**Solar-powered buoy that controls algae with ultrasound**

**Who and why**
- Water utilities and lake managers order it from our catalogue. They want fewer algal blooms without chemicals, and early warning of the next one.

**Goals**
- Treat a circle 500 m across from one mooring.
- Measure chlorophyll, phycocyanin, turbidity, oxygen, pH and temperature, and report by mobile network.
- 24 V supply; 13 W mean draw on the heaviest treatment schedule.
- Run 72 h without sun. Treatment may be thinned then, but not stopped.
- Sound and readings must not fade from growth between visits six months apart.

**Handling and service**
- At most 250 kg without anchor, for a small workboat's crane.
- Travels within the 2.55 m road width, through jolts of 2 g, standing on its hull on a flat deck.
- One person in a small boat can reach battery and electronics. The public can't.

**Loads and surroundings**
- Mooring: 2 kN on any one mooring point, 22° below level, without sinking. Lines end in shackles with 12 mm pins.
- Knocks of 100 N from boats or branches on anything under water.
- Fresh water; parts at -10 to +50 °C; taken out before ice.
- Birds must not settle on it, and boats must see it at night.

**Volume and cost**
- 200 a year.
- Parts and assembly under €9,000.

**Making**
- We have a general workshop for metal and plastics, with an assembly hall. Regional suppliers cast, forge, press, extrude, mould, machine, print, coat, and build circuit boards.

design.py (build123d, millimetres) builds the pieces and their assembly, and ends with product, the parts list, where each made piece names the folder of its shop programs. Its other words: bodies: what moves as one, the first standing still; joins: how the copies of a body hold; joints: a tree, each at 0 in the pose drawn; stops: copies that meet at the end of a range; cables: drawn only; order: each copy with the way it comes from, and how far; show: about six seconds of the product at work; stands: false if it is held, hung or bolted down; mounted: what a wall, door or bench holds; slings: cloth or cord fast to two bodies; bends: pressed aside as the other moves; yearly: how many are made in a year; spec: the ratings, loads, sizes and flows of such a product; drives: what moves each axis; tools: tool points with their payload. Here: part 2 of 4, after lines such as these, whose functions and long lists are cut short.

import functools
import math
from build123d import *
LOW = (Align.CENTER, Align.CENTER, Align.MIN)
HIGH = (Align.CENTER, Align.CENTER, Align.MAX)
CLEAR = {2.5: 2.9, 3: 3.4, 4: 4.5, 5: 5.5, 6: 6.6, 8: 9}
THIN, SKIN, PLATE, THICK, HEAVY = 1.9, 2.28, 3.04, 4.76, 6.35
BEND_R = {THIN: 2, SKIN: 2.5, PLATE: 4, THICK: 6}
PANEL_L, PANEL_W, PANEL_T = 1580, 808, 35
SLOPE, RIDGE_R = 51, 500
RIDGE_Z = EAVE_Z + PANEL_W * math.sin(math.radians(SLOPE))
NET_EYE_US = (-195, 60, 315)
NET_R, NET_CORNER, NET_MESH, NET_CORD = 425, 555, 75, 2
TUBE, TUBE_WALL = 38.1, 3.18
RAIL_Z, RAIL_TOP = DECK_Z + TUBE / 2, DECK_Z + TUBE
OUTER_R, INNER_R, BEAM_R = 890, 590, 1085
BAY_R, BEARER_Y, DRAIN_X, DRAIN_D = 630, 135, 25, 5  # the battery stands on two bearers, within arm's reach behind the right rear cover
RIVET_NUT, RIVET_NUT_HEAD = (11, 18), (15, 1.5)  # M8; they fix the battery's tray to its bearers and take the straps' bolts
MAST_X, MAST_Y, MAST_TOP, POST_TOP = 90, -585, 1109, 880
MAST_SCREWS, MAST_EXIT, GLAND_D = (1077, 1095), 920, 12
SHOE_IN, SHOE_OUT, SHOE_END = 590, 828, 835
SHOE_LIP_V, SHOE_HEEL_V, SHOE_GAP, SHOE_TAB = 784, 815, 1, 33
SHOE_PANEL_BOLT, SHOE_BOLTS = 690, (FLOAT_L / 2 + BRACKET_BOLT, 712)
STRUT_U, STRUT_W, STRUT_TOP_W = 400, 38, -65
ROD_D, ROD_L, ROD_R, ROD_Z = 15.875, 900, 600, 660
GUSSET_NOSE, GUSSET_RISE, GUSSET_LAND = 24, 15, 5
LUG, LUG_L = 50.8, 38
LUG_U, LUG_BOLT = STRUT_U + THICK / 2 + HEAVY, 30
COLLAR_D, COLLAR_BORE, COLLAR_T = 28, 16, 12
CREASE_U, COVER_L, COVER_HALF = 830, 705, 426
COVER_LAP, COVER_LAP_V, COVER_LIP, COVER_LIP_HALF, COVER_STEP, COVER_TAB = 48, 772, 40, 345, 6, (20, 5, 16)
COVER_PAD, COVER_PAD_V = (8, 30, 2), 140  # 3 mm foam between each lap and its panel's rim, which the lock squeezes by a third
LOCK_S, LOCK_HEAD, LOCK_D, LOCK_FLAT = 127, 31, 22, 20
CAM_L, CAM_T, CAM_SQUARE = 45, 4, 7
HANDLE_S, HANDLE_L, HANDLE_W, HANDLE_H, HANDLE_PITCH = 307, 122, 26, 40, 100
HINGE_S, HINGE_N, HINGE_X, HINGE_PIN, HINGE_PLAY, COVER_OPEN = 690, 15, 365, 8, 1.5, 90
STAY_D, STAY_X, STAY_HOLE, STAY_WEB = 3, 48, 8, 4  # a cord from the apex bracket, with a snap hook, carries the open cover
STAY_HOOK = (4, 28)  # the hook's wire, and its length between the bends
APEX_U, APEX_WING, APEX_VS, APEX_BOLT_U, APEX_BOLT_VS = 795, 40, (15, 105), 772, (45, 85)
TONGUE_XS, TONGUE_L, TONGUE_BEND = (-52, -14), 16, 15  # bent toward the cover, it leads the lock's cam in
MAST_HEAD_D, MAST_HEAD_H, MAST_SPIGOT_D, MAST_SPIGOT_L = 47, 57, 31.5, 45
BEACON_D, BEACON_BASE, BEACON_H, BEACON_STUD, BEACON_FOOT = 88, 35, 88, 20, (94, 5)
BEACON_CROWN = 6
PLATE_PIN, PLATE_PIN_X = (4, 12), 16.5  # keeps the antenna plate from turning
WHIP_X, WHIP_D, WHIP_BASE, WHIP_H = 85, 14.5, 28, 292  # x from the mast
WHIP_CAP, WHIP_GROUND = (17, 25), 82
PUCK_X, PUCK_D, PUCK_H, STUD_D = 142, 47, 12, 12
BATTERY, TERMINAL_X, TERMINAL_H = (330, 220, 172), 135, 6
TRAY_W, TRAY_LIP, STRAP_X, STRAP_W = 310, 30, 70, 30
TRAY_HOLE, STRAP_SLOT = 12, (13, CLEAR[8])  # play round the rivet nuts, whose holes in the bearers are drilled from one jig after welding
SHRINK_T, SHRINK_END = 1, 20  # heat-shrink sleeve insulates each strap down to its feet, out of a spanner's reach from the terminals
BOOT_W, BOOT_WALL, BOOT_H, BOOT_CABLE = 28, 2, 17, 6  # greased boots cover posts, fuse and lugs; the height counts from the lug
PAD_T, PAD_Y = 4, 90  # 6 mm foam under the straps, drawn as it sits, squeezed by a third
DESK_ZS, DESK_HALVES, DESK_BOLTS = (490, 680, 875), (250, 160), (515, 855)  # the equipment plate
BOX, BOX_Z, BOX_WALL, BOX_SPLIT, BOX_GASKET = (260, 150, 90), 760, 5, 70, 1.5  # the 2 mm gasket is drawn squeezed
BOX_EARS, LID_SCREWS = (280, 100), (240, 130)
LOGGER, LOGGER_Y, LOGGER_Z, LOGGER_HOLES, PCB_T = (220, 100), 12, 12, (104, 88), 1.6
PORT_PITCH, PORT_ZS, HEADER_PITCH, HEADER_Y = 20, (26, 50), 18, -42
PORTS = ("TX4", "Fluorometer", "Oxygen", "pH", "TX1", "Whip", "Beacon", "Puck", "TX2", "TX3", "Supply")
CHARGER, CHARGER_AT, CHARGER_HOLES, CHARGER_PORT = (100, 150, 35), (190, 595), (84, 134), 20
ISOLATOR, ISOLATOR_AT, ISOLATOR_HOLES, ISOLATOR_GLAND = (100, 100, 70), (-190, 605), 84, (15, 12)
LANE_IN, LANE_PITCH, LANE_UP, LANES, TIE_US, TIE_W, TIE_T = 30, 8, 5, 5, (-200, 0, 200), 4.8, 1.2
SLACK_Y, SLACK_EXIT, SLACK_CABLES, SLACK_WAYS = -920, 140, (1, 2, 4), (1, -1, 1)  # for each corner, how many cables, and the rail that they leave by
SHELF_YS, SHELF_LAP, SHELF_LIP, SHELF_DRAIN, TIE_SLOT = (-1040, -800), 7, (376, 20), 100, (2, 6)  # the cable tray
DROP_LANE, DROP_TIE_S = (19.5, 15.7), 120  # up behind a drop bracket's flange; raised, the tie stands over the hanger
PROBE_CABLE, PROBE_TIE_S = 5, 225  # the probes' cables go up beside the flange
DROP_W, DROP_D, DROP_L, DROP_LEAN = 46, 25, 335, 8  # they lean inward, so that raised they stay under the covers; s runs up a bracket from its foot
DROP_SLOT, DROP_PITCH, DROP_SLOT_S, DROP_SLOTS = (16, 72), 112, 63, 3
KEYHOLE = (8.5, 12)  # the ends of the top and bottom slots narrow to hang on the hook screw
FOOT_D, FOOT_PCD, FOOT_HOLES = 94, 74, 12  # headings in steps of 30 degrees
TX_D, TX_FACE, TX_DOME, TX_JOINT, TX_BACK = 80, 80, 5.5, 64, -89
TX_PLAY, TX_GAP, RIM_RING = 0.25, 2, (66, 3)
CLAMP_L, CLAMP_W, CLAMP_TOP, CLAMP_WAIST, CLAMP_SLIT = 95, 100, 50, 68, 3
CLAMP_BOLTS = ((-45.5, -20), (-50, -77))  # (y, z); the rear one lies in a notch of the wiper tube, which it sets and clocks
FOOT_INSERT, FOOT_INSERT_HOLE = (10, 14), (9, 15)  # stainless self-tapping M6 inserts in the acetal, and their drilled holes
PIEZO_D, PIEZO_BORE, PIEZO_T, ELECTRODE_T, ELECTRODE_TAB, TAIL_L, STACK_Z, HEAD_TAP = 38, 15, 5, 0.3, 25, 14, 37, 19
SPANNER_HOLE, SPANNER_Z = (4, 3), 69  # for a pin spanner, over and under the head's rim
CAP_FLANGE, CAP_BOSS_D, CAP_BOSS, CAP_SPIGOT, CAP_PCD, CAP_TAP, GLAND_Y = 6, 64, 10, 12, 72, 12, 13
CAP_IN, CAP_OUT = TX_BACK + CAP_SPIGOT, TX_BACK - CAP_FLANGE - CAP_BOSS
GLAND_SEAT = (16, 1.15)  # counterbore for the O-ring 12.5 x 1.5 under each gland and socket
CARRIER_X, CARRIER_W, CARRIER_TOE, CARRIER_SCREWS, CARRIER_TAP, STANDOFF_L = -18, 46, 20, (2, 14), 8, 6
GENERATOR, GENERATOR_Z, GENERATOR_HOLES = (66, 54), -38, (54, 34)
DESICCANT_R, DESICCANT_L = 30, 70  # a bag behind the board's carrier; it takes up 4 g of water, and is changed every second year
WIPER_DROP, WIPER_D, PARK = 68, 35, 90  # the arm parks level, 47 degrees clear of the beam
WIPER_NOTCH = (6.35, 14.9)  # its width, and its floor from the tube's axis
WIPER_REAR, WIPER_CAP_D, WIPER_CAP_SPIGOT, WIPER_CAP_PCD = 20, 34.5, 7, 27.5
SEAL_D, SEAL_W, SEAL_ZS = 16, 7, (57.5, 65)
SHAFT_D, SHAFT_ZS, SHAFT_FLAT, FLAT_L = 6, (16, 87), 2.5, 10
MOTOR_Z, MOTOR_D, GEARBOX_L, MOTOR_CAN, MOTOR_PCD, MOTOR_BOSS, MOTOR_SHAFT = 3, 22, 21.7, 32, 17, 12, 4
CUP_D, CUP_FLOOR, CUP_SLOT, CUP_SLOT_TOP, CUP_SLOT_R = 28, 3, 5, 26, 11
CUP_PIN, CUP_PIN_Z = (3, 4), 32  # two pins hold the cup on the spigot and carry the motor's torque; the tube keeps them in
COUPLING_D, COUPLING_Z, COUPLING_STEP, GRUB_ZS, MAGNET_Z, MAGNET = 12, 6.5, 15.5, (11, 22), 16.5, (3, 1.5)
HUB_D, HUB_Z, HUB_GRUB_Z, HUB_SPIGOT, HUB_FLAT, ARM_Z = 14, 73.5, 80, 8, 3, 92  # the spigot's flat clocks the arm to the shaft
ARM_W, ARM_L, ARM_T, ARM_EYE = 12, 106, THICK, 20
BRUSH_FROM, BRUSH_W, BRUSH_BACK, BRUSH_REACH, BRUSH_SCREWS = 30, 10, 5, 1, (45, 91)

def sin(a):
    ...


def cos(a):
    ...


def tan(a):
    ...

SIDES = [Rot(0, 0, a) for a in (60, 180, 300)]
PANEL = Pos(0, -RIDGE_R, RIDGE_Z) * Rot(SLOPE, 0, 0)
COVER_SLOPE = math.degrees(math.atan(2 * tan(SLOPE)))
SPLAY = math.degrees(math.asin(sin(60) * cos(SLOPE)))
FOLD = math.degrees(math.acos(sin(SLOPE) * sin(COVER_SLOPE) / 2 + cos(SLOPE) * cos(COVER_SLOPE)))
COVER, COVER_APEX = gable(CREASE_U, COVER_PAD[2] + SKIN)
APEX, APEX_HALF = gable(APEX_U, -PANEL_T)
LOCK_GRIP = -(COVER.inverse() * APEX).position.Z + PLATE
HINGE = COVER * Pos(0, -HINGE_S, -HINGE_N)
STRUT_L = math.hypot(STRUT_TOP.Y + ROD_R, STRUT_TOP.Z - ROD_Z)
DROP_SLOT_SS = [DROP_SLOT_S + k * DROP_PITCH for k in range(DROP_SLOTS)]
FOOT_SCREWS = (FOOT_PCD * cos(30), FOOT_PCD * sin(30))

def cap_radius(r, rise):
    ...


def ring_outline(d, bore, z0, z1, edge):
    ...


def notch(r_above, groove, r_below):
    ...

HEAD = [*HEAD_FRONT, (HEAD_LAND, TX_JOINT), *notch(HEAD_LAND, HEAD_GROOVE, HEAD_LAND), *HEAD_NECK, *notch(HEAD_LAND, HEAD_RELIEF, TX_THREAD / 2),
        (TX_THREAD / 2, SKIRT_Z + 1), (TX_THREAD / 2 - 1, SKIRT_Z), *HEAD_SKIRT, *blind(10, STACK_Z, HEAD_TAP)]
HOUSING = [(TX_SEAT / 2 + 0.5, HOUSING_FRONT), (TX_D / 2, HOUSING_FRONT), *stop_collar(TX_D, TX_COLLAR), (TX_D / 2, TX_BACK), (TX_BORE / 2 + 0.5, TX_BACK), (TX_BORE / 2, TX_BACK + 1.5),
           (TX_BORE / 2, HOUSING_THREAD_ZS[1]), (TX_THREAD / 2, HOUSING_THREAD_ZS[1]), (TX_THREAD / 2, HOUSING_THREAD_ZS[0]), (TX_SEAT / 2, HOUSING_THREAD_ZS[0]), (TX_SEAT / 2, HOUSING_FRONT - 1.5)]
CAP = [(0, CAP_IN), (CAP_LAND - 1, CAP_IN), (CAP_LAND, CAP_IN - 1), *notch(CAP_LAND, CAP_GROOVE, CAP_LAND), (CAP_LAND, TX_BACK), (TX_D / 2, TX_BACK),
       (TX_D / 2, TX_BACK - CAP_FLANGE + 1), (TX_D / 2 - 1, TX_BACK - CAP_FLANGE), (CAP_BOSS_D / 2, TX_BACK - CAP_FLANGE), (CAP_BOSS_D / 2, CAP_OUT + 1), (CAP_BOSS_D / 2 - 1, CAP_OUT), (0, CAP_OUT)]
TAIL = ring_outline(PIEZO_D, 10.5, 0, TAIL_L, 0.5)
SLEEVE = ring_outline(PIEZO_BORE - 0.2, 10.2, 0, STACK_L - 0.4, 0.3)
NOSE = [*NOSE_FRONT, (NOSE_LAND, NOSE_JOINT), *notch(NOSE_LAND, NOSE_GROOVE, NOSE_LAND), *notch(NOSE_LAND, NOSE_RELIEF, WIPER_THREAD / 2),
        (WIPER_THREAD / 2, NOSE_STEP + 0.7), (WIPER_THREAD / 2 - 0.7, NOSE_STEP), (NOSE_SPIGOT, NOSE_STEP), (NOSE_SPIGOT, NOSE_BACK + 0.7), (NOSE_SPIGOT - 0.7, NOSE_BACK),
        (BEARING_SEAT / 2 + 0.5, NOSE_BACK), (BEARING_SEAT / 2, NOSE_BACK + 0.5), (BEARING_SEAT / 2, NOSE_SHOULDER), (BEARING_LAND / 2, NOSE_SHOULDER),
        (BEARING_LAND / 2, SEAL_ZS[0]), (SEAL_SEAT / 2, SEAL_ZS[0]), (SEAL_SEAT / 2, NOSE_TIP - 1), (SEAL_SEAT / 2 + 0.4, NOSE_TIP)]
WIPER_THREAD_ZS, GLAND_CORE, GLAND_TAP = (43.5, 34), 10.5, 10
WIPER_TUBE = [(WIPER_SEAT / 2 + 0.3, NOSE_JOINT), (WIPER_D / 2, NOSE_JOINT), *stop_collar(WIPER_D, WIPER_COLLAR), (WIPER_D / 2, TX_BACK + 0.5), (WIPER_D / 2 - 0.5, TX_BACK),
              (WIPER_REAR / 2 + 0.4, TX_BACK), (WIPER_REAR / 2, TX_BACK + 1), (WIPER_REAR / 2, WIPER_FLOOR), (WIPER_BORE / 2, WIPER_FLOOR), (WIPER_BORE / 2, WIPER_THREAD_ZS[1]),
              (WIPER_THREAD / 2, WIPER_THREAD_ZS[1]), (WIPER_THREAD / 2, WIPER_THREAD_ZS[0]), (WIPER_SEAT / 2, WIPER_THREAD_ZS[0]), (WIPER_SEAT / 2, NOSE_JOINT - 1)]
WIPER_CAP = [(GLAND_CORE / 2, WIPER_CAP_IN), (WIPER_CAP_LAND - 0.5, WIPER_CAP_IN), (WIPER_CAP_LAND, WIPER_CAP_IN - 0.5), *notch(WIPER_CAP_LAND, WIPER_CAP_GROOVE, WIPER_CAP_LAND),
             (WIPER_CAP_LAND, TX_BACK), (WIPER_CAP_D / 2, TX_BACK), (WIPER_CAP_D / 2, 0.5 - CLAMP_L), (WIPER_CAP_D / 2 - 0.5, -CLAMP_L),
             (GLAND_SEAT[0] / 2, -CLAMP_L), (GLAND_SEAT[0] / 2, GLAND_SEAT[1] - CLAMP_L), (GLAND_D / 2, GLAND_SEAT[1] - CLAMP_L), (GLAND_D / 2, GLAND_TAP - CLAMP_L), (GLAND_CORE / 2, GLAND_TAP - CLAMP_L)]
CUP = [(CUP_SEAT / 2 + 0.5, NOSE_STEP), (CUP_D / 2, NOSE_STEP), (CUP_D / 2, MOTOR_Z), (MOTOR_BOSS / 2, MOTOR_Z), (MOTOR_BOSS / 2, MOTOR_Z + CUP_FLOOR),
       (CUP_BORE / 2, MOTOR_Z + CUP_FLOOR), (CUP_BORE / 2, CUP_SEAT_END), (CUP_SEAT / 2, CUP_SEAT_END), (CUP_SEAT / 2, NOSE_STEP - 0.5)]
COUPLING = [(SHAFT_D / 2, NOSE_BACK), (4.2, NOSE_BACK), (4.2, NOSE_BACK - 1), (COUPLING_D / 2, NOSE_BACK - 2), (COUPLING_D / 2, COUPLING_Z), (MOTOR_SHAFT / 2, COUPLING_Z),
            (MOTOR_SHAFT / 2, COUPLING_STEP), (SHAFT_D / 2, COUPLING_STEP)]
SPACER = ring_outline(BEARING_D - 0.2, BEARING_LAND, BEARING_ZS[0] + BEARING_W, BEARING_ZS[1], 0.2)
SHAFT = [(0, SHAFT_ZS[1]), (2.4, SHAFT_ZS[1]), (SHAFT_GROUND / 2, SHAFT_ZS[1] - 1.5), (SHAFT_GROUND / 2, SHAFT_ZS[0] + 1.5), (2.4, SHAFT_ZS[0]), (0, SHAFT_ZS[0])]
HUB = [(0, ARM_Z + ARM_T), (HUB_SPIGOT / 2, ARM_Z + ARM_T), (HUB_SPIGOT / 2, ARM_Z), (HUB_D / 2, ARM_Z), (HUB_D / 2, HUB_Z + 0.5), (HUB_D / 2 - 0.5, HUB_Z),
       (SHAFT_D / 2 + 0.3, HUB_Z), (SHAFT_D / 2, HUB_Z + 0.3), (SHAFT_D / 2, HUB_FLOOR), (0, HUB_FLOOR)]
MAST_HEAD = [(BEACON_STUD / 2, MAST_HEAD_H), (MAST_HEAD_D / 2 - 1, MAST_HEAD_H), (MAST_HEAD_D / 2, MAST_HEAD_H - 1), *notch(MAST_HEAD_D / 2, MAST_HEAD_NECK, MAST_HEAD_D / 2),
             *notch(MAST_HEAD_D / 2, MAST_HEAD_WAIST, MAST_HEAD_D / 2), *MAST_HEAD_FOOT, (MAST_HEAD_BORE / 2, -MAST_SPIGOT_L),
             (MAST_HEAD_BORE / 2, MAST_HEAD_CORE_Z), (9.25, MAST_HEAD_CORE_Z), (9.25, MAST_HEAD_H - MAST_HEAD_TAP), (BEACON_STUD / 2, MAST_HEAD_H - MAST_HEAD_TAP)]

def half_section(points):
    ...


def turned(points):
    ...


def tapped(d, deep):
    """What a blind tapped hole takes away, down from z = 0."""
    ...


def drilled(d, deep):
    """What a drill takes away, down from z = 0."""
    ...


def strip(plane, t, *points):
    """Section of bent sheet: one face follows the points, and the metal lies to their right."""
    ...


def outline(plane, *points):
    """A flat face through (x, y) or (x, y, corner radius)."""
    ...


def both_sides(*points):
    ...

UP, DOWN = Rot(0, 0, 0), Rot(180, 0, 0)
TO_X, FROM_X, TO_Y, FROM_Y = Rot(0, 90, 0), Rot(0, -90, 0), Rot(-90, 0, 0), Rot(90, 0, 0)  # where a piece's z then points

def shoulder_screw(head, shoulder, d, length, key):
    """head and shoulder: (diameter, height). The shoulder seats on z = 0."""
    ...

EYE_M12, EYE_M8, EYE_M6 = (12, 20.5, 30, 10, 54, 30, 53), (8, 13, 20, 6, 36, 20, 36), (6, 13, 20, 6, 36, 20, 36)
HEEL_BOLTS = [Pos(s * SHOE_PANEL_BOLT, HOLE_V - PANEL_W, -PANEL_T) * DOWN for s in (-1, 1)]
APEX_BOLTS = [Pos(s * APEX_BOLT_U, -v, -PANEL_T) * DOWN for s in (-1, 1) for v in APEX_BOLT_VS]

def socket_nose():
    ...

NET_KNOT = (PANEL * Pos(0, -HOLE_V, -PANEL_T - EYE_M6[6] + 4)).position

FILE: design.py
def make_bird_net():
    half, nose = (NET_CORNER - NET_R / 2) / sin(60), NET_KNOT.Y + 5
    corners = [tuple((side * Pos(s * half, -NET_R, 0)).position)[:2] for side in SIDES for s in (-1, 1)]
    with BuildSketch() as mesh:
        add(outline(Plane.XY, *corners))
        offset(amount=-NET_CORD, kind=Kind.INTERSECTION)
        with GridLocations(NET_MESH, 0, 15, 1):
            Rectangle(NET_CORD, 4 * NET_R, mode=Mode.SUBTRACT)
        with GridLocations(0, NET_MESH, 1, 15):
            Rectangle(4 * NET_R, NET_CORD, mode=Mode.SUBTRACT)
    with BuildPart() as part:
        with BuildSketch():
            add(outline(Plane.XY, *corners))
            add(mesh.sketch, mode=Mode.SUBTRACT)
            with Locations(*[side * Pos(u, (nose - NET_R + 1) / 2) for side in SIDES for u in NET_EYE_US]):
                Rectangle(NET_CORD / 2, -NET_R + 1 - nose)
        extrude(amount=NET_CORD / 4, both=True)
        with Locations(*[side * Pos(u, NET_KNOT.Y) * TO_X * Rot(0, 0, 30) for side in SIDES for u in NET_EYE_US]):  # a hitch round each eye
            Torus(5.1, 1)
    return part.part


def make_right_shoe():
    """Wraps the panel's lower edge and stands on the outer rail; in the panel's coordinates."""
    front, back = SHOE_GAP + PLATE, -PANEL_T - PLATE
    flat = PANEL.inverse()
    knee = (RAIL_TOP - RIDGE_Z - back * cos(SLOPE)) / sin(SLOPE)
    toe = (flat * Pos(0, -OUTER_R + TUBE / 2, RAIL_TOP)).position
    r = BEND_R[PLATE] + PLATE
    with BuildPart() as part:
        extrude(strip(Plane.YZ.offset(SHOE_IN), PLATE, (toe.Y, toe.Z), (knee, back), (-SHOE_HEEL_V, back), (-SHOE_HEEL_V, front), (-SHOE_LIP_V, front)), amount=SHOE_OUT - SHOE_IN, dir=(1, 0, 0))
        extrude(strip(Plane.XY.offset(back + r + 1), PLATE, (SHOE_END + 1, SHOE_TAB - SHOE_HEEL_V), (SHOE_END + 1, -SHOE_HEEL_V), (SHOE_OUT - 5, -SHOE_HEEL_V)), amount=front - back - 2 * r - 2, dir=(0, 0, 1))
        with Locations(HEEL_BOLTS[1]):
            Hole(CLEAR[8] / 2, 2 * PLATE)
        with Locations(*[flat * Pos(u, -OUTER_R, RAIL_TOP) for u in SHOE_BOLTS]):
            Hole(CLEAR[8] / 2, 2 * PLATE)
    return part.part


def make_left_shoe():
    with BuildPart() as part:
        add(mirror(make_right_shoe(), Plane.YZ, mode=Mode.PRIVATE))
    return part.part


def make_strut_bracket():
    """Stands across both rails; its origin is over the inner one."""
    outer, inner, rod = INNER_R - OUTER_R - TUBE / 2 + GUSSET_LAND, TUBE / 2 - GUSSET_LAND, (INNER_R - ROD_R, ROD_Z - RAIL_TOP)
    with BuildPart() as part:
        extrude(outline(Plane.YZ, (outer, 0), (inner, 0), (inner, rod[1] + 2.1 * GUSSET_NOSE, GUSSET_NOSE), (outer, GUSSET_RISE)), amount=THICK / 2, both=True)
        with Locations(Pos(0, *rod) * TO_X):
            Hole(ROD_D / 2 + 0.15, THICK)
    return part.part


def make_strut():
    with BuildPart() as part:
        with BuildSketch():
            SlotCenterPoint((STRUT_L / 2, 0), (0, 0), STRUT_W)
            Circle(ROD_D / 2 + 0.15, mode=Mode.SUBTRACT)
            with Locations((STRUT_L, 0)):
                Circle(CLEAR[8] / 2, mode=Mode.SUBTRACT)
        extrude(amount=HEAVY / 2, both=True)
    return part.part


def make_strut_lug():
    with BuildPart() as part:
        extrude(outline(Plane.YZ, (0, 0), (LUG, 0), (LUG, THICK), (THICK, THICK), (THICK, LUG), (0, LUG)), amount=LUG_L / 2, both=True)
        with Locations((0, LUG_BOLT, 0), Pos(0, 0, -STRUT_TOP_W - PANEL_T) * TO_Y):
            Hole(CLEAR[8] / 2, 2 * THICK)
    return part.part


def make_cross_rod():
    with BuildPart() as part:
        Cylinder(ROD_D / 2, ROD_L)
    return part.part


def make_rod_collar():
    with BuildPart() as part:
        revolve(half_section(ring_outline(COLLAR_D, COLLAR_BORE, 0, COLLAR_T, 0.8)), axis=Axis.Z)
        with Locations(Pos(0, 0, COLLAR_T / 2) * TO_Y):
            Cylinder(3, COLLAR_D, align=LOW, mode=Mode.SUBTRACT)
    return part.part


# ---- Covers

def crease(half):
    return Pos(half, 0, 0) * Rot(0, 0, SPLAY)


def on_crease(half, t, v, inward=0):
    """Where the flat face ends along the right-hand bend."""
    setback = (BEND_R[t] + t) * tan(FOLD / 2)
    return tuple((crease(half) * Pos(-setback - inward, -v, 0)).position)[:2]


def wings(half, t, v0, v1, width):
    """Both side flanges, folded to lie along the panels."""
    with BuildPart() as part:
        plane = Plane(crease(half) * Pos(0, -v0, 0) * FROM_Y)
        extrude(strip(plane, t, (-10, 0), (0, 0), (width * cos(FOLD), -width * sin(FOLD))), amount=v1 - v0, dir=plane.z_dir)
        mirror(about=Plane.YZ)
    return part.part


def make_cover():
    top, low = on_crease(COVER_APEX, SKIN, 0), on_crease(COVER_APEX, SKIN, COVER_LAP_V)
    edge = COVER_STEP - COVER_L
    tab_w, tab_rise, tab_l = COVER_TAB
    with BuildPart() as part:
        extrude(outline(Plane.XY, *both_sides(top, low, (COVER_HALF, low[1] - (low[0] - COVER_HALF) * tan(SPLAY)), (COVER_HALF, edge, 8))), amount=SKIN, dir=(0, 0, -1))
        add(wings(COVER_APEX, SKIN, 0, COVER_LAP_V, COVER_LAP))
        extrude(strip(Plane.YZ, SKIN, (-COVER_L, -COVER_LIP), (-COVER_L, 0), (edge + 5, 0)), amount=COVER_LIP_HALF, both=True)
        extrude(strip(Plane.YZ, SKIN, (-10, 0), (tab_rise, 0), (tab_rise + tab_l * cos(COVER_SLOPE), -tab_l * sin(COVER_SLOPE))), amount=tab_w / 2, both=True)
        with BuildSketch():
            with Locations((0, -LOCK_S)):  # quarter-turn lock cut-out, 22.2 x 20.2
                Circle(LOCK_D / 2 + 0.1)
                Rectangle(LOCK_FLAT + 0.2, 2 * LOCK_D, mode=Mode.INTERSECT)
            with Locations(*[(0, s * HANDLE_PITCH / 2 - HANDLE_S) for s in (-1, 1)]):
                Circle(CLEAR[6] / 2)
        extrude(amount=-SKIN, mode=Mode.SUBTRACT)
    return part.part


def make_cover_pad():
    with BuildPart() as part:
        Box(*COVER_PAD, align=LOW)
    return part.part


def make_hinge_ear():
    face, edge = HINGE_N - SKIN, HINGE_S - COVER_L + COVER_STEP
    with BuildPart() as part:
        extrude(outline(Plane.YZ, (55, face), (edge, face), (edge, -10, 8), (14, -10, 10), (55, face - 6)), amount=THICK / 2, both=True)
        Cylinder(CLEAR[6] / 2, THICK, rotation=(0, 90, 0), mode=Mode.SUBTRACT)
    return part.part


PIN_HEAD, PIN_SHOULDER, PIN_THREAD = (13, 5.5), 8, 13


def make_hinge_pin():
    return shoulder_screw(PIN_HEAD, (HINGE_PIN, PIN_SHOULDER), 6, PIN_THREAD, 4)


APEX_FOOT = on_crease(APEX_HALF, PLATE, APEX_VS[1])[1]


def make_apex_bracket():
    """Ties two panels together at their top corners; the lock's cam reaches behind it."""
    with BuildPart() as part:
        extrude(outline(Plane.XY, *both_sides(*[on_crease(APEX_HALF, PLATE, v) for v in APEX_VS])), amount=PLATE, dir=(0, 0, -1))
        add(wings(APEX_HALF, PLATE, *APEX_VS, APEX_WING))
        tongue = (APEX_FOOT - 2 - TONGUE_L * cos(TONGUE_BEND), TONGUE_L * sin(TONGUE_BEND)), (APEX_FOOT - 2, 0), (APEX_FOOT + 5, 0)
        extrude(strip(Plane.YZ.offset(TONGUE_XS[0]), PLATE, *tongue), amount=TONGUE_XS[1] - TONGUE_XS[0], dir=(1, 0, 0))
        with Locations(*[APEX.inverse() * side * PANEL * p for side, bolts in ((SIDES[0], APEX_BOLTS[:2]), (SIDES[2], APEX_BOLTS[2:])) for p in bolts]):
            Hole(CLEAR[6] / 2, 2 * PLATE)
        with Locations((STAY_X, APEX_FOOT + STAY_WEB + STAY_HOLE / 2, 0)):
            Hole(STAY_HOLE / 2, PLATE)
    return part.part


STAY_EYE = Pos(0, HANDLE_PITCH / 2 - HANDLE_S, -SKIN) * DOWN  # it is the handle's upper screw too


def make_stay_cord():
    """Hitched to the apex bracket and snapped into the cover's eye; it hangs in a bight, and is taut when the cover is open."""
    hitch, eye = APEX * Pos(STAY_X, APEX_FOOT + STAY_WEB / 2, -PLATE / 2), COVER * STAY_EYE * Pos(0, 0, EYE_M6[6] - 4)
    (wire, long), hitch_r = STAY_HOOK, (math.hypot(STAY_WEB, PLATE) + STAY_D) / 2
    hook_r = 4 + wire / 2
    opened = HINGE * Rot(COVER_OPEN, 0, 0) * HINGE.inverse() * eye
    length = (opened.position - hitch.position).length - hitch_r - long - hook_r
    a, b = hitch.position - Vector(0, 0, hitch_r), eye.position - Vector(0, 0, long + hook_r)
    r = math.hypot(a.X - b.X, a.Y - b.Y) / 2
    low = (a.Z + b.Z + math.pi * r - length) / 2
    with BuildPart() as hook:
        with BuildSketch(Plane.XY.offset(-wire / 2)):
            SlotCenterPoint((long / 2, 0), (0, 0), 2 * hook_r + wire)
            SlotCenterPoint((long / 2, 0), (0, 0), 2 * hook_r - wire, mode=Mode.SUBTRACT)
        extrude(amount=wire)
        fillet(hook.edges().filter_by(Axis.Z, reverse=True), 0.45 * wire)
    with BuildPart() as part:
        with BuildLine() as path:
            Line(a, (a.X, a.Y, low))
            ThreePointArc((a.X, a.Y, low), ((a.X + b.X) / 2, (a.Y + b.Y) / 2, low - r), (b.X, b.Y, low))
            Line((b.X, b.Y, low), b)
        with BuildSketch(Plane(a)):
            Circle(0.48 * STAY_D)
        sweep(path=path.wire())
        with Locations(hitch * TO_X):
            Torus(hitch_r, STAY_D / 2)
        with Locations(Pos(eye.position) * TO_X):
            add(hook.part)
    return part.part


def make_handle():
    half, post = HANDLE_L / 2, HANDLE_L - HANDLE_PITCH
    with BuildPart() as part:
        extrude(outline(Plane.YZ, *both_sides((half - post, HANDLE_H - 12, 10), (half - post, 0), (half, 0), (half - 3, HANDLE_H, 20))), amount=HANDLE_W / 2, both=True)
        fillet([e for face in part.faces().filter_by(Axis.X) for e in face.edges() if e.center().Z > 1], 4)
        with Locations((0, HANDLE_PITCH / 2, 0), (0, -HANDLE_PITCH / 2, 0)):
            Hole(3, 12)
    return part.part


def make_lock_barrel():
    with BuildPart() as part:
        Cylinder(LOCK_D / 2, LOCK_GRIP - 0.2, align=HIGH)
        Box(LOCK_FLAT, LOCK_D, 2 * LOCK_GRIP, mode=Mode.INTERSECT)
        Cylinder(LOCK_HEAD / 2, 5, align=LOW)
        fillet(part.edges().group_by(Axis.Z)[-1], 3)
        Hole(8.05)
    return part.part


def make_lock_plug():
    with BuildPart() as part:
        with Locations((0, 0, 4)):
            Cylinder(8, LOCK_GRIP + 4, align=HIGH)
        with BuildSketch(Plane.XY.offset(4)):  # takes a triangular key
            Circle(6.5)
            RegularPolygon(5, 3, rotation=90, mode=Mode.SUBTRACT)
        extrude(amount=-8, mode=Mode.SUBTRACT)
        with Locations((0, 0, -LOCK_GRIP)):
            Box(CAM_SQUARE, CAM_SQUARE, CAM_T, align=HIGH)
            Hole(2.5, 8)
    return part.part


def make_lock_cam():
    with BuildPart() as part:
        with BuildSketch(Plane.XY.offset(-LOCK_GRIP)):
            with Locations((0, CAM_L / 2 - 5)):
                RectangleRounded(19, CAM_L + 10, 6)
            Rectangle(CAM_SQUARE + 0.05, CAM_SQUARE + 0.05, mode=Mode.SUBTRACT)
        extrude(amount=-CAM_T)
        ramps = both_sides((4.5, -LOCK_GRIP), (9.5, -LOCK_GRIP - 2.5), (9.5, -LOCK_GRIP - CAM_T))  # they ride onto the apex bracket's tongue
        extrude(outline(Plane.XZ, *ramps), amount=CAM_L, both=True, mode=Mode.INTERSECT)
    return part.part


def make_lock_nut():
    return hex_nut(27, LOCK_D + 0.1, 5)


# ---- Beacon and antennas

def make_mast_head():
    with BuildPart() as part:
        revolve(half_section(MAST_HEAD), axis=Axis.Z)
        with Locations(*[Pos(0, 0, z - MAST_TOP) * TO_Y for z in MAST_SCREWS]):
            Cylinder(3, MAST_SPIGOT_D, align=LOW, mode=Mode.SUBTRACT)
        with Locations((PLATE_PIN_X, 0, MAST_HEAD_H)):
            Hole(PLATE_PIN[0] / 2 + 0.05, PLATE_PIN[1] / 2)
    return part.part


def make_antenna_plate():
    with BuildPart() as part:
        with BuildSketch() as plate:
            for x, d in ((0, BEACON_FOOT[0]), (WHIP_X, WHIP_GROUND), (PUCK_X, PUCK_D + 3)):
                with Locations((x, 0)):
                    Circle(d / 2)
            fillet([v for v in plate.vertices() if abs(v.Y) > 1], 6)
            for x, d in ((0, BEACON_STUD), (WHIP_X, STUD_D), (PUCK_X, STUD_D)):
                with Locations((x, 0)):
                    Circle(d / 2 + 0.25, mode=Mode.SUBTRACT)
            with Locations((PLATE_PIN_X, 0)):
                Circle(PLATE_PIN[0] / 2 + 0.1, mode=Mode.SUBTRACT)
        extrude(amount=HEAVY)
    return part.part


BEACON_STUD_L, STUD_L = 30, 16


def make_beacon_base():
    return turned([(0, BEACON_BASE), (BEACON_D / 2, BEACON_BASE), (BEACON_D / 2, 0), (BEACON_STUD / 2, 0), (BEACON_STUD / 2, -BEACON_STUD_L), (0, -BEACON_STUD_L)])


def make_beacon_foot():
    return ring(BEACON_FOOT[0], BEACON_D + 0.1, BEACON_FOOT[1])


def make_beacon_lens():
    r, rim = BEACON_D / 2 - 0.5, BEACON_H - BEACON_CROWN
    outside = [(0, BEACON_H), (r - 3, rim, cap_radius(r - 3, BEACON_CROWN)), (r - 1, rim - 2.5, 3), (r, BEACON_BASE)]
    return turned([*outside, (r - 3, BEACON_BASE), (r - 4, rim - 3), (0, BEACON_H - 3, -cap_radius(r - 4, BEACON_CROWN))])


def make_beacon_lamp():
    top = BEACON_H - BEACON_CROWN - 4
    return turned([(0, top), (34, top), (34, top - 3), (24, top - 3), (24, BEACON_BASE), (0, BEACON_BASE)])


def make_whip_base():
    return turned([(0, WHIP_BASE), (WHIP_D / 2, WHIP_BASE), (WHIP_D / 2, 4), (9, 4), (9, 0), (STUD_D / 2, 0), (STUD_D / 2, -STUD_L), (0, -STUD_L)])


def make_whip():
    r, neck = WHIP_CAP[0] / 2, WHIP_H - WHIP_CAP[1]
    return turned([(0, WHIP_H), (r - 3, WHIP_H), (r, WHIP_H - 3, 3), (r, neck), (WHIP_D / 2, neck), (WHIP_D / 2, WHIP_BASE), (0, WHIP_BASE)])


def make_puck():
    return turned([(0, PUCK_H), (PUCK_D / 2 - 7, PUCK_H), (PUCK_D / 2, PUCK_H - 7, 7), (PUCK_D / 2, 0), (STUD_D / 2, 0), (STUD_D / 2, -STUD_L), (0, -STUD_L)])


# ---- Battery and electrics

def make_battery_tray():
    half = BATTERY[0] / 2 + PLATE + 2
    with BuildPart() as part:
        extrude(strip(Plane.XZ, PLATE, (half, TRAY_LIP), (half, 0), (-half, 0), (-half, TRAY_LIP)), amount=TRAY_W / 2, both=True)
        with GridLocations(2 * STRAP_X, 2 * BEARER_Y, 2, 2):
            Hole(TRAY_HOLE / 2)
    return part.part


def make_battery():
    with BuildPart() as part:
        Box(*BATTERY, align=LOW)
        fillet(part.edges(), 5)
        with Locations((TERMINAL_X, 0, BATTERY[2]), (-TERMINAL_X, 0, BATTERY[2])):
            Cylinder(10, TERMINAL_H, align=LOW)
            with Locations((0, 0, TERMINAL_H)):
                Hole(4, 16)
    return part.part


STRAP_HALF, STRAP_TOP = BATTERY[1] / 2 + 1 + SHRINK_T + THIN, BATTERY[2] + PAD_T + SHRINK_T + THIN - RIVET_NUT_HEAD[1]


def make_battery_strap():
    with BuildPart() as part:
        extrude(strip(Plane.YZ, THIN, *both_sides((-TRAY_W / 2, THIN), (-STRAP_HALF, THIN), (-STRAP_HALF, STRAP_TOP))), amount=STRAP_W / 2, both=True)
        with BuildSketch():
            with GridLocations(0, 2 * BEARER_Y, 1, 2):
                SlotOverall(*STRAP_SLOT, rotation=90)
        extrude(amount=THIN, mode=Mode.SUBTRACT)
    return part.part


def make_strap_sleeve():
    with BuildPart() as part:
        with BuildSketch(Plane.YZ):
            offset(strip(Plane.XY, THIN, *both_sides((-STRAP_HALF, SHRINK_END), (-STRAP_HALF, STRAP_TOP))), SHRINK_T, kind=Kind.INTERSECTION)
        extrude(amount=STRAP_W / 2 + SHRINK_T, both=True)
        add(make_battery_strap(), mode=Mode.SUBTRACT)
    return part.part


def make_battery_pad():
    with BuildPart() as part:
        Box(STRAP_W, STRAP_W, PAD_T, align=HIGH)
    return part.part


LUG_T, BARREL_END, BARREL_Z, FUSE_W, FUSE_H, FUSE_Y, FUSE_STUD = 2, 32, 4.5, 22, 14, -30, 14

def make_cable_lug():
    with BuildPart() as part:
        with BuildSketch():
            SlotCenterPoint((0, -6), (0, 0), 16)
            Circle(4.2, mode=Mode.SUBTRACT)
        extrude(amount=LUG_T)
        with Locations(Pos(0, -BARREL_END, BARREL_Z) * TO_Y):
            Cylinder(4, 18, align=LOW)
    return part.part


def make_main_fuse():
    """A bar on the battery's post carries the fuse; the stud for the cable is insulated from the bar."""
    with BuildPart() as part:
        with BuildSketch():
            SlotCenterPoint((0, FUSE_Y / 2), (0, 0), FUSE_W - 2)
            Circle(4.2, mode=Mode.SUBTRACT)
        extrude(amount=LUG_T)
        with Locations((0, FUSE_Y, 0)):
            Box(FUSE_W, FUSE_W, FUSE_H, align=LOW)
            Cylinder(4, FUSE_H + FUSE_STUD, align=LOW)
    return part.part


def boot(y, z):
    """A hood that stands on the battery over a lug at (y, z). Its socket grips the hexagon there, and its slit end closes round the cable."""
    end, top = y - BARREL_END - BOOT_WALL - 3, z + BOOT_H
    with BuildPart() as part:
        for inset, mode in ((0, Mode.ADD), (BOOT_WALL, Mode.SUBTRACT)):
            with BuildSketch(Plane.XY.offset(-TERMINAL_H)):
                with Locations((0, (end + BOOT_W / 2) / 2)):
                    RectangleRounded(BOOT_W - 2 * inset, BOOT_W / 2 - end - 2 * inset, 6 - inset)
            extrude(amount=top + TERMINAL_H - inset, mode=mode)
        fillet(part.edges().group_by(Axis.Z)[-1], 3)
        with BuildSketch(Plane.XY.offset(z + LUG_T)):
            with Locations((0, y)):
                Circle(10)
                RegularPolygon(HEX[8][0] / 2 - 0.15, 6, major_radius=False, mode=Mode.SUBTRACT)
        extrude(amount=BOOT_H - LUG_T - BOOT_WALL)
        with BuildSketch(Plane.XZ.offset(-end)):
            with Locations((0, z + BARREL_Z)):
                Circle(BOOT_CABLE / 2)
                Rectangle(0.5, top + TERMINAL_H, align=(Align.CENTER, Align.MAX))
        extrude(amount=-BOOT_WALL, mode=Mode.SUBTRACT)
    return part.part


def make_terminal_cap():
    return boot(0, 0)


def make_fuse_boot():
    return boot(FUSE_Y, FUSE_H)


DESK_TAPS = [(5, s * BOX_EARS[0] / 2, BOX_Z + q * BOX_EARS[1] / 2) for s in (-1, 1) for q in (-1, 1)]
DESK_TAPS += [(5, CHARGER_AT[0] + s * CHARGER_HOLES[0] / 2, CHARGER_AT[1] + q * CHARGER_HOLES[1] / 2) for s in (-1, 1) for q in (-1, 1)]
DESK_TAPS += [(5, ISOLATOR_AT[0] + s * ISOLATOR_HOLES / 2, ISOLATOR_AT[1] + q * ISOLATOR_HOLES / 2) for s in (-1, 1) for q in (-1, 1)]
EAR_T = 4


def make_equipment_plate():
    """Upright behind the front cover; its y is the height."""
    with BuildPart() as part:
        extrude(outline(Plane.XY, *both_sides((DESK_HALVES[0], DESK_ZS[0], 10), (DESK_HALVES[0], DESK_ZS[1], 10), (DESK_HALVES[1], DESK_ZS[2], 10))), amount=HEAVY, dir=(0, 0, -1))
        with Locations(*[(s * MAST_X, z) for s in (-1, 1) for z in DESK_BOLTS]):
            Hole(CLEAR[8] / 2)
        with Locations(*[(x, z) for _, x, z in DESK_TAPS]):
            Hole(2.5)
    return part.part


PORT_AT = {name: Pos((k - 5) * PORT_PITCH, -BOX[1] / 2, PORT_ZS[k % 2]) * FROM_Y for k, name in enumerate(PORTS)}
HEADER_AT = {name: ((k - 5) * HEADER_PITCH, HEADER_Y) for k, name in enumerate(PORTS)}
COAX = ("Whip", "Puck")
SOCKETS = [name for name in PORTS if name not in COAX]
LOGGER_POSTS = [(k * LOGGER_HOLES[0], s * LOGGER_HOLES[1] / 2) for k in (-1, 0, 1) for s in (-1, 1)]
LID_POSTS = [(s * LID_SCREWS[0] / 2, q * LID_SCREWS[1] / 2) for s in (-1, 1) for q in (-1, 1)]
LID_SEAT = BOX[2] - 8


def box_wall(z0, z1):
    with BuildPart() as part:
        with BuildSketch(Plane.XY.offset(z0)):
            RectangleRounded(BOX[0], BOX[1], 10)
            RectangleRounded(BOX[0] - 2 * BOX_WALL, BOX[1] - 2 * BOX_WALL, 5, mode=Mode.SUBTRACT)
            with Locations(*LID_POSTS):
                Circle(7)
        extrude(amount=z1 - z0)
    return part.part


def make_enclosure_base():
    with BuildPart() as part:
        with BuildSketch():
            RectangleRounded(BOX_EARS[0] + 20, BOX[1], 10)
            with GridLocations(*BOX_EARS, 2, 2):
                Circle(CLEAR[5] / 2, mode=Mode.SUBTRACT)
        extrude(amount=EAR_T)
        add(box_wall(EAR_T, BOX_SPLIT))
        with Locations(*[(x, LOGGER_Y + y, LOGGER_Z) for x, y in LOGGER_POSTS]):
            Cylinder(3.5, LOGGER_Z - EAR_T, align=HIGH)
            Hole(1.5, 8)
        with Locations(*[(*p, BOX_SPLIT) for p in LID_POSTS]):
            Hole(2, 12)
        for name, place in PORT_AT.items():
            with Locations(place):
                Hole(4 if name in COAX else 8, BOX_WALL + 1)
    return part.part


def make_enclosure_gasket():
    with BuildPart() as part:
        add(box_wall(BOX_SPLIT, BOX_SPLIT + BOX_GASKET))
        with Locations(*LID_POSTS):
            Hole(CLEAR[4] / 2, BOX[2])
    return part.part


def make_enclosure_lid():
    with BuildPart() as part:
        add(box_wall(BOX_SPLIT + BOX_GASKET, BOX[2]))
        with BuildSketch(Plane.XY.offset(BOX[2])):
            RectangleRounded(BOX[0], BOX[1], 10)
        extrude(amount=-3)
        fillet(part.faces().sort_by(Axis.Z)[-1].edges(), 3)
        with Locations(*[(*p, BOX[2]) for p in LID_POSTS]):
            CounterBoreHole(CLEAR[4] / 2, 4, BOX[2] - LID_SEAT)
    return part.part


def bare_board(size, holes):
    with BuildPart() as part:
        with BuildSketch():
            Rectangle(*size)
            with Locations(*holes):
                Circle(1.6, mode=Mode.SUBTRACT)
        extrude(amount=PCB_T)
    return part.part


def make_logger_board():
    return bare_board(LOGGER, LOGGER_POSTS)


SOCKET_IN, PLUG_END = 8, 55


def make_socket():
    with BuildPart() as part:
        revolve(half_section([(0, 14), (6, 14), (6, 0), (8, 0), (8, -SOCKET_IN), (0, -SOCKET_IN)]), axis=Axis.Z)
        with BuildSketch():
            RegularPolygon(9.5, 6, major_radius=False)
        extrude(amount=4)
    return part.part


def make_plug():
    return turned([(0, PLUG_END), (4, PLUG_END), (5, PLUG_END - 12), (7, PLUG_END - 14), (7, 19), (7.5, 19), (7.5, 5), (6, 5), (6, 14), (0, 14)])


SMA_D, SMA_PITCH, SMA_NOSE, SMA_END = 6.35, 0.706, 10, 30  # SMA, 1/4-36


def make_antenna_socket():
    with BuildPart() as part:
        revolve(half_section([(0, SMA_NOSE), (SMA_D / 2, SMA_NOSE), (SMA_D / 2, 0), (4, 0), (4, -SOCKET_IN), (0, -SOCKET_IN)]), axis=Axis.Z)
        add(hex_nut(12, 4, 3))
    return part.part


def make_antenna_plug():
    with BuildPart() as part:
        revolve(half_section([(0, SMA_END), (2.5, SMA_END), (3.5, SMA_NOSE + 3), (3.5, SMA_NOSE), (0, SMA_NOSE)]), axis=Axis.Z)
        with Locations((0, 0, 4)):
            add(hex_nut(8, SMA_D, SMA_NOSE - 1))
    return part.part


CHARGER_END = 18 - CHARGER[1] / 2
CHARGER_SOCKETS = {name: Pos((k - 1.5) * CHARGER_PORT, CHARGER_END, CHARGER[2] - 12) * FROM_Y for k, name in enumerate(("Load", "Left panel", "Rear panel", "Right panel"))}
CHARGER_TAILS = {name: Pos(s * CHARGER_PORT, CHARGER_END, 10) * FROM_Y for s, name in ((-1, "Battery plus"), (1, "Battery minus"))}


def make_charge_controller():
    with BuildPart() as part:
        with BuildSketch():
            RectangleRounded(*CHARGER[:2], 5)
            with GridLocations(*CHARGER_HOLES, 2, 2):
                Circle(CLEAR[5] / 2, mode=Mode.SUBTRACT)
        extrude(amount=EAR_T)
        Box(CHARGER[0], -2 * CHARGER_END, CHARGER[2], align=LOW)
        with Locations((0, 0, CHARGER[2])):
            with GridLocations(10, 0, 9, 1):
                Box(5, CHARGER[1], 5, align=HIGH, mode=Mode.SUBTRACT)
        with Locations(*CHARGER_SOCKETS.values()):
            add(socket_nose())
        with Locations(*CHARGER_TAILS.values()):
            Cylinder(5, 6, align=LOW)
    return part.part


POLES = ("Left panel", "Rear panel", "Battery plus", "Right panel")
ISOLATOR_IN, ISOLATOR_OUT = [{name: Pos((k - 1.5) * PORT_PITCH, -ISOLATOR[1] / 2, z) * FROM_Y for k, name in enumerate(POLES)} for z in (20, 50)]


def make_isolator_body():
    with BuildPart() as part:
        with BuildSketch():
            RectangleRounded(*ISOLATOR[:2], 6)
        extrude(amount=ISOLATOR[2])
        with Locations(*ISOLATOR_IN.values(), *ISOLATOR_OUT.values()):
            Cylinder(ISOLATOR_GLAND[0] / 2, ISOLATOR_GLAND[1], align=LOW)
        with Locations((0, 0, ISOLATOR[2])):
            Hole(5.05, 10)
            with GridLocations(ISOLATOR_HOLES, ISOLATOR_HOLES, 2, 2):
                CounterBoreHole(CLEAR[5] / 2, 5, ISOLATOR[2] - EAR_T)
    return part.part


def make_isolator_knob():
    with BuildPart() as part:
        revolve(half_section([(0, 5), (21, 5), (22, 0.2), (5, 0.2), (5, -10), (0, -10)]), axis=Axis.Z)
        with BuildSketch(Plane.XY.offset(5)):
            SlotOverall(42, 11, rotation=90)
        extrude(amount=15)
    return part.part


def tie(plane, head, *points):
    loop = outline(plane, *points)
    with BuildPart() as part:
        with BuildSketch(plane):
            offset(plane.to_local_coords(loop), TIE_T)
            with Locations(head):
                Rectangle(6, 6)
        extrude(amount=TIE_W / 2, both=True)
        extrude(loop, amount=TIE_W, both=True, mode=Mode.SUBTRACT)
    return part.part


def make_cable_tie():
    """Round an inner rail and the cables beside it."""
    half, reach, up = TUBE / 2, LANE_IN + (LANES - 0.5) * LANE_PITCH, TUBE / 2 + LANE_UP
    return tie(Plane.YZ, (-half - 3.5, 0), (-half, -half, 2), (half, -half, 2), (reach + 2, up - 3, 3), (reach + 2, up + 4.5, 3), (-half, up + 4.5, 2))


def make_drop_tie():
    """Round a drop bracket and the cable behind its flange."""
    side, half, r = DROP_W / 2, DROP_D / 2, BEND_R[PLATE] + PLATE
    return tie(Plane.XY, (0, half + 6.5), (-side, -half, r), (side, -half, r), (side, half + 6.5, 3), (DROP_LANE[0] - 3, half + 6.5, 3), (-side, half, 0.1))


def make_probe_tie():
    """Round the probes' drop bracket and the three cables beside its flange."""
    side, half, r = DROP_W / 2, DROP_D / 2, BEND_R[PLATE] + PLATE
    return tie(Plane.XY, (0, half + 3.5), (-side, -half, r), (side + PROBE_CABLE, -half, r), (side + PROBE_CABLE, half, PROBE_CABLE / 2), (-side, half, 0.1))


def loop_tie(count):
    """Through two slots of a cable tray, and over so many cables."""
    half, top = (LANE_PITCH - TIE_SLOT[0]) / 2, LANE_UP + 3
    inner = -half - (count - 1) * LANE_PITCH
    return tie(Plane.XZ, (0, top + 3.5), (inner, 0, 0.1), (half, 0, 0.1), (half, top, 2.5), (inner, top, 2.5))


def make_front_loop_tie():
    return loop_tie(SLACK_CABLES[0])


def make_right_loop_tie():
    return loop_tie(SLACK_CABLES[1])


def make_left_loop_tie():
    return loop_tie(SLACK_CABLES[2])


# ---- Drop brackets

def make_drop_bracket():
    """A slotted channel that hangs on the slackened hook screw; that screw and a bolt at the slot's other end then clamp it.

    By its top slot it hangs at working depth; by its bottom slot it is raised for the launch, with all gear above the floats' bottoms.
    """
    web, (wide, long), (neck, reach) = -DROP_D / 2, DROP_SLOT, KEYHOLE
    knee = web + BEND_R[PLATE] + PLATE + 1
    heel = knee * tan(DROP_LEAN)
    with BuildPart() as part:
        extrude(strip(Plane.XY.offset(heel), PLATE, (DROP_W / 2, -web), (DROP_W / 2, web), (-DROP_W / 2, web), (-DROP_W / 2, -web)), amount=DROP_L - heel, dir=(0, 0, 1))
        extrude(outline(Plane.YZ, (knee, heel), (DROP_D, heel), (DROP_D, DROP_D * tan(DROP_LEAN))), amount=DROP_W, both=True, mode=Mode.SUBTRACT)  # the foot stands level
        with BuildSketch(Plane.XZ):
            with Locations(*[(0, s) for s in DROP_SLOT_SS[1:-1]]):
                SlotOverall(long, wide, rotation=90)
            with Locations((0, DROP_SLOT_SS[0]), (0, DROP_SLOT_SS[-1])):
                SlotOverall(long, neck, rotation=90)
                with Locations((0, -reach / 2)):
                    SlotOverall(long - reach, wide, rotation=90)
        extrude(amount=DROP_D, mode=Mode.SUBTRACT)
    return part.part


DROP_BOLT_L, DROP_WASHER = 20, (24, 2)


def make_drop_bolt():
    """Its captive washer bears on z = 0."""
    with BuildPart() as part:
        with Locations((0, 0, DROP_WASHER[1])):
            add(hex_bolt(8, DROP_BOLT_L))
        Cylinder(DROP_WASHER[0] / 2, DROP_WASHER[1], align=LOW)
    return part.part


def make_drop_foot():
    with BuildPart() as part:
        Cylinder(FOOT_D / 2, THICK, align=LOW)
        with PolarLocations(FOOT_PCD / 2, FOOT_HOLES):
            Hole(CLEAR[6] / 2)
    return part.part


# ---- Transmitter

FOOT_POINTS = [(s * FOOT_SCREWS[0] / 2, q * FOOT_SCREWS[1] / 2) for s in (-1, 1) for q in (-1, 1)]
CLAMP_OUTLINE = both_sides((CLAMP_W / 2, CLAMP_TOP, 8), (CLAMP_W / 2, -16, 30), (CLAMP_WAIST / 2, -32, 10), (CLAMP_WAIST / 2, -97, 25))
CLAMP_PLAY = 0.1


def make_clamp():
    """One slit runs through both bores; two bolts between them close it on transmitter and wiper."""
    with BuildPart() as part:
        with BuildSketch():
            add(outline(Plane.XY, *CLAMP_OUTLINE))
            Circle((TX_D + CLAMP_PLAY) / 2, mode=Mode.SUBTRACT)
            with Locations((0, -WIPER_DROP)):
                Circle((WIPER_D + CLAMP_PLAY) / 2, mode=Mode.SUBTRACT)
                Rectangle(CLAMP_SLIT, TX_D, mode=Mode.SUBTRACT)
        extrude(amount=CLAMP_L, dir=(0, 0, -1))
        with Locations(*[Pos(0, y, z) * TO_X for y, z in CLAMP_BOLTS]):
            Hole(CLEAR[6] / 2, CLAMP_W)
        with Locations(*[Pos(x, CLAMP_TOP, z - CLAMP_L / 2) * TO_Y for x, z in FOOT_POINTS]):
            add(drilled(*FOOT_INSERT_HOLE), mode=Mode.SUBTRACT)
    return part.part


def make_foot_insert():
    return turned(ring_outline(FOOT_INSERT[0], 6, -FOOT_INSERT[1], 0, 0.5))


SPANNER_HOLES = [Pos(0, s * TX_D / 2, SPANNER_Z) * way for s, way in ((1, TO_Y), (-1, FROM_Y))]


def make_head():
    with BuildPart() as part:
        revolve(half_section(HEAD), axis=Axis.Z)
        with Locations(*SPANNER_HOLES):
            add(drilled(*SPANNER_HOLE), mode=Mode.SUBTRACT)
    return part.part


CAP_POINTS = [(CAP_PCD / 2 * cos(a), CAP_PCD / 2 * sin(a)) for a in (45, 135, 225, 315)]


def make_housing():
    with BuildPart() as part:
        revolve(half_section(HOUSING), axis=Axis.Z)
        with Locations(*[Pos(*p, TX_BACK) * DOWN for p in CAP_POINTS]):
            add(tapped(3, CAP_TAP), mode=Mode.SUBTRACT)
    return part.part


def make_rear_cap():
    with BuildPart() as part:
        revolve(half_section(CAP), axis=Axis.Z)
        with Locations(*[(*p, TX_BACK) for p in CAP_POINTS]):
            Hole(CLEAR[3] / 2, CAP_FLANGE)
        with Locations((0, GLAND_Y, CAP_OUT), (0, -GLAND_Y, CAP_OUT)):  # glands M12 x 1.5
            Hole(GLAND_SEAT[0] / 2, GLAND_SEAT[1])
            Hole(6, GLAND_TAP)
            Hole(GLAND_CORE / 2, CAP_IN - CAP_OUT)
        with Locations(*[(x, 0, CAP_IN) for x in CARRIER_SCREWS]):
            add(tapped(3, CARRIER_TAP), mode=Mode.SUBTRACT)
    return part.part


def make_rim_ring():
    """Foam, drawn free: the housing squeezes it by a third."""
    return ring(TX_D, *RIM_RING)


def make_piezo_ring():
    return ring(PIEZO_D, PIEZO_BORE, PIEZO_T)


def make_electrode():
    with BuildPart() as part:
        with BuildSketch():
            Circle(PIEZO_D / 2)
            with Locations((ELECTRODE_TAB / 2, 0)):
                RectangleRounded(ELECTRODE_TAB, 6, 2)
            Circle(PIEZO_BORE / 2, mode=Mode.SUBTRACT)
        extrude(amount=ELECTRODE_T)
    return part.part


def make_tail_mass():
    return turned(TAIL)


def make_stack_sleeve():
    return turned(SLEEVE)


GENERATOR_POSTS = [(s * GENERATOR_HOLES[0] / 2, q * GENERATOR_HOLES[1] / 2) for s in (-1, 1) for q in (-1, 1)]
GENERATOR_AT = Pos(CARRIER_X + STANDOFF_L, 0, GENERATOR_Z) * TO_X
STANDOFF_D = 4.2


def make_board_carrier():
    with BuildPart() as part:
        extrude(strip(Plane.XZ, THIN, (CARRIER_TOE, CAP_IN), (CARRIER_X, CAP_IN), (CARRIER_X, GENERATOR_Z + GENERATOR[0] / 2)), amount=CARRIER_W / 2, both=True)
        with Locations((0, GLAND_Y, CAP_IN), (0, -GLAND_Y, CAP_IN)):
            Hole(GLAND_CORE / 2, 2 * THIN)
        with Locations(*[(x, 0, CAP_IN) for x in CARRIER_SCREWS]):
            Hole(CLEAR[3] / 2, 2 * THIN)
        with Locations(*[GENERATOR_AT * Pos(*p) for p in GENERATOR_POSTS]):
            Hole(STANDOFF_D / 2, STANDOFF_L)
    return part.part


def make_desiccant():
    with BuildPart() as part:
        with BuildSketch(Plane.XY.offset(GENERATOR_Z + GENERATOR[0] / 2)) as section:
            Circle(DESICCANT_R)
            with Locations((CARRIER_X, 0)):
                Rectangle(TX_D, TX_D, align=(Align.MAX, Align.CENTER), mode=Mode.INTERSECT)
            fillet(section.vertices(), 1.5)
        extrude(amount=-DESICCANT_L)
    return part.part


def make_generator_board():
    return bare_board(GENERATOR, GENERATOR_POSTS)


# ---- Wiper

# The nose is drilled to a mark taken with it screwed home in its tube, which clocks the Hall switch to the tube's notch
CUP_PINS = [Rot(0, 0, a) * Pos(CUP_D / 2 - CUP_PIN[1], 0, CUP_PIN_Z) * TO_X for a in (90, 270)]


def make_wiper_nose():
    with BuildPart() as part:
        revolve(half_section(NOSE), axis=Axis.Z)
        with Locations(*CUP_PINS):
            Cylinder(CUP_PIN[0] / 2 + 0.05, CUP_PIN[1], align=LOW, mode=Mode.SUBTRACT)
    return part.part


WIPER_CAP_POINTS = [(WIPER_CAP_PCD / 2 * cos(a), WIPER_CAP_PCD / 2 * sin(a)) for a in (30, 150, 270)]


def make_wiper_cap():
    with BuildPart() as part:
        revolve(half_section(WIPER_CAP), axis=Axis.Z)
        with Locations(*[(*p, TX_BACK) for p in WIPER_CAP_POINTS]):
            Hole(CLEAR[3] / 2, CAP_FLANGE)
    return part.part


def make_wiper_tube():
    with BuildPart() as part:
        revolve(half_section(WIPER_TUBE), axis=Axis.Z)
        with Locations(*[Pos(*p, TX_BACK) * DOWN for p in WIPER_CAP_POINTS]):
            add(tapped(3, CAP_TAP), mode=Mode.SUBTRACT)
        with Locations((0, WIPER_NOTCH[1], CLAMP_BOLTS[1][1])):
            Box(WIPER_D, WIPER_D, WIPER_NOTCH[0], align=(Align.CENTER, Align.MIN, Align.CENTER), mode=Mode.SUBTRACT)
    return part.part


MOTOR_POINTS = [(MOTOR_PCD / 2 * cos(a), MOTOR_PCD / 2 * sin(a)) for a in (45, 135, 225, 315)]


def make_motor_cup():
    with BuildPart() as part:
        revolve(half_section(CUP), axis=Axis.Z)
        with Locations(*[(*p, MOTOR_Z) for p in MOTOR_POINTS]):
            Hole(CLEAR[2.5] / 2, CUP_FLOOR)
        with Locations(*CUP_PINS):
            Cylinder(CUP_PIN[0] / 2 + 0.05, CUP_D, align=LOW, mode=Mode.SUBTRACT)
        with BuildSketch(Plane.YZ.offset(-CUP_SLOT_R)):  # lets a key reach the coupling, then takes the Hall switch
            SlotOverall(2 * CUP_SLOT_TOP, CUP_SLOT, rotation=90)
        extrude(amount=-CUP_D, mode=Mode.SUBTRACT)
    return part.part


def make_coupling():
    with BuildPart() as part:
        revolve(half_section(COUPLING), axis=Axis.Z)
        with Locations(*[Pos(0, 0, z) * FROM_X for z in GRUB_ZS]):
            Cylinder(1.5, COUPLING_D, align=LOW, mode=Mode.SUBTRACT)
        with Locations(Pos(MAGNET[1] - COUPLING_D / 2, 0, MAGNET_Z) * FROM_X):
            Cylinder(MAGNET[0] / 2 + 0.05, COUPLING_D, align=LOW, mode=Mode.SUBTRACT)
    return part.part


def make_bearing_spacer():
    return turned(SPACER)


def make_wiper_shaft():
    with BuildPart() as part:
        revolve(half_section(SHAFT), axis=Axis.Z)
        with Locations(*[(-SHAFT_FLAT - 1, 0, z) for z in SHAFT_ZS]):
            Box(2, SHAFT_D, 2 * FLAT_L, mode=Mode.SUBTRACT)
    return part.part


def make_arm_hub():
    with BuildPart() as part:
        revolve(half_section(HUB), axis=Axis.Z)
        with Locations(Pos(0, 0, HUB_GRUB_Z) * FROM_X):
            Cylinder(2, HUB_D, align=LOW, mode=Mode.SUBTRACT)
        with Locations((-HUB_FLAT, 0, ARM_Z)):
            Box(HUB_D, HUB_D, 2 * ARM_T, align=(Align.MAX, Align.CENTER, Align.MIN), mode=Mode.SUBTRACT)
    return part.part


def make_brush_arm():
    with BuildSketch() as seat:
        Circle(HUB_SPIGOT / 2 + 0.1)
        with Locations((-HUB_FLAT - 0.1, 0)):
            Rectangle(HUB_D, HUB_D, align=(Align.MAX, Align.CENTER), mode=Mode.SUBTRACT)
    with BuildPart() as part:
        with BuildSketch():
            with Locations((ARM_L / 2, 0)):
                RectangleRounded(ARM_L, ARM_W, 3)
            Circle(ARM_EYE / 2)
            add(seat.sketch, mode=Mode.SUBTRACT)
            with Locations(*[(x, 0) for x in BRUSH_SCREWS]):
                Circle(CLEAR[3] / 2, mode=Mode.SUBTRACT)
        extrude(amount=ARM_T)
    return part.part


def make_brush_back():
    with BuildPart() as part:
        with Locations(((BRUSH_FROM + ARM_L) / 2, 0, 0)):
            Box(ARM_L - BRUSH_FROM, BRUSH_W, BRUSH_BACK, align=HIGH)
        with Locations(*[(x, 0) for x in BRUSH_SCREWS]):
            Hole(1.5)
    return part.part


def make_bristles():
    # They reach past the dome's rim and bend aside over its crown; drawn as one block
    with BuildPart() as part:
        with Locations(((BRUSH_FROM + ARM_L) / 2, 0, -BRUSH_BACK)):
            Box(ARM_L - BRUSH_FROM, BRUSH_W / 2, ARM_Z - BRUSH_BACK - TX_FACE + TX_DOME + BRUSH_REACH, align=HIGH)
    return part.part


def make_shaft_seal():
    """Both lips face the water, with waterproof grease packed between them; they go on over a fitting sleeve that covers the shaft's flat."""
    r, h, w = SHAFT_D / 2, (SEAL_D - SHAFT_D) / 2, SEAL_W
    case = [(0.93, 0), (1, 0.1), (1, 0.9), (0.93, 1), (0.76, 1), (0.72, 0.95), (0.72, 0.28)]
    lip = [(0.3, 0.28), (0.25, 0.42), (0.3, 0.56), (0.3, 0.76), (0.36, 0.8), (0.36, 0.88), (0.3, 0.95), (0.23, 0.95), (0, 0.72), (0.205, 0.28), (0.22, 0)]
    return turned([*[(r + a * h, b * w) for a, b in case], *[(r + a * w, b * w) for a, b in lip]])


def make_gear_motor():
    """22 mm planetary gear motor: 12 mm pilot, four M2.5 on a 17 mm circle."""
    end = -GEARBOX_L - MOTOR_CAN
    with BuildPart() as part:
        revolve(half_section([(MOTOR_SHAFT / 2 + 0.1, 2), (MOTOR_BOSS / 2, 2), (MOTOR_BOSS / 2, 0), (MOTOR_D / 2, 0), *notch(MOTOR_D / 2, (MOTOR_D - 1, -GEARBOX_L, 0.5), MOTOR_D / 2),
                              (MOTOR_D / 2, end), (3.5, end), (3.5, end - 2), (0, end - 2), (0, -4), (MOTOR_SHAFT / 2 + 0.1, -4)]), axis=Axis.Z)
        with Locations(*MOTOR_POINTS):
            Hole(1.25, 4)
        with Locations((0, 7, end), (0, -7, end)):  # terminals
            Box(2, 0.5, 4, align=HIGH)
    return part.part


def make_motor_shaft():
    with BuildPart() as part:
        with Locations((0, 0, -4)):
            Cylinder(MOTOR_SHAFT / 2, 16, align=LOW)
        with Locations((-MOTOR_SHAFT / 2 - 0.5, 0, 4)):
            Box(2, MOTOR_SHAFT, 8, align=LOW, mode=Mode.SUBTRACT)
    return part.part


HALL, HALL_GAP = (6, CUP_SLOT - 0.1, 6), 1.5  # over the magnet, which gives it 35 mT and more


def make_hall_switch():
    with BuildPart() as part:
        Box(*HALL)
    return part.part
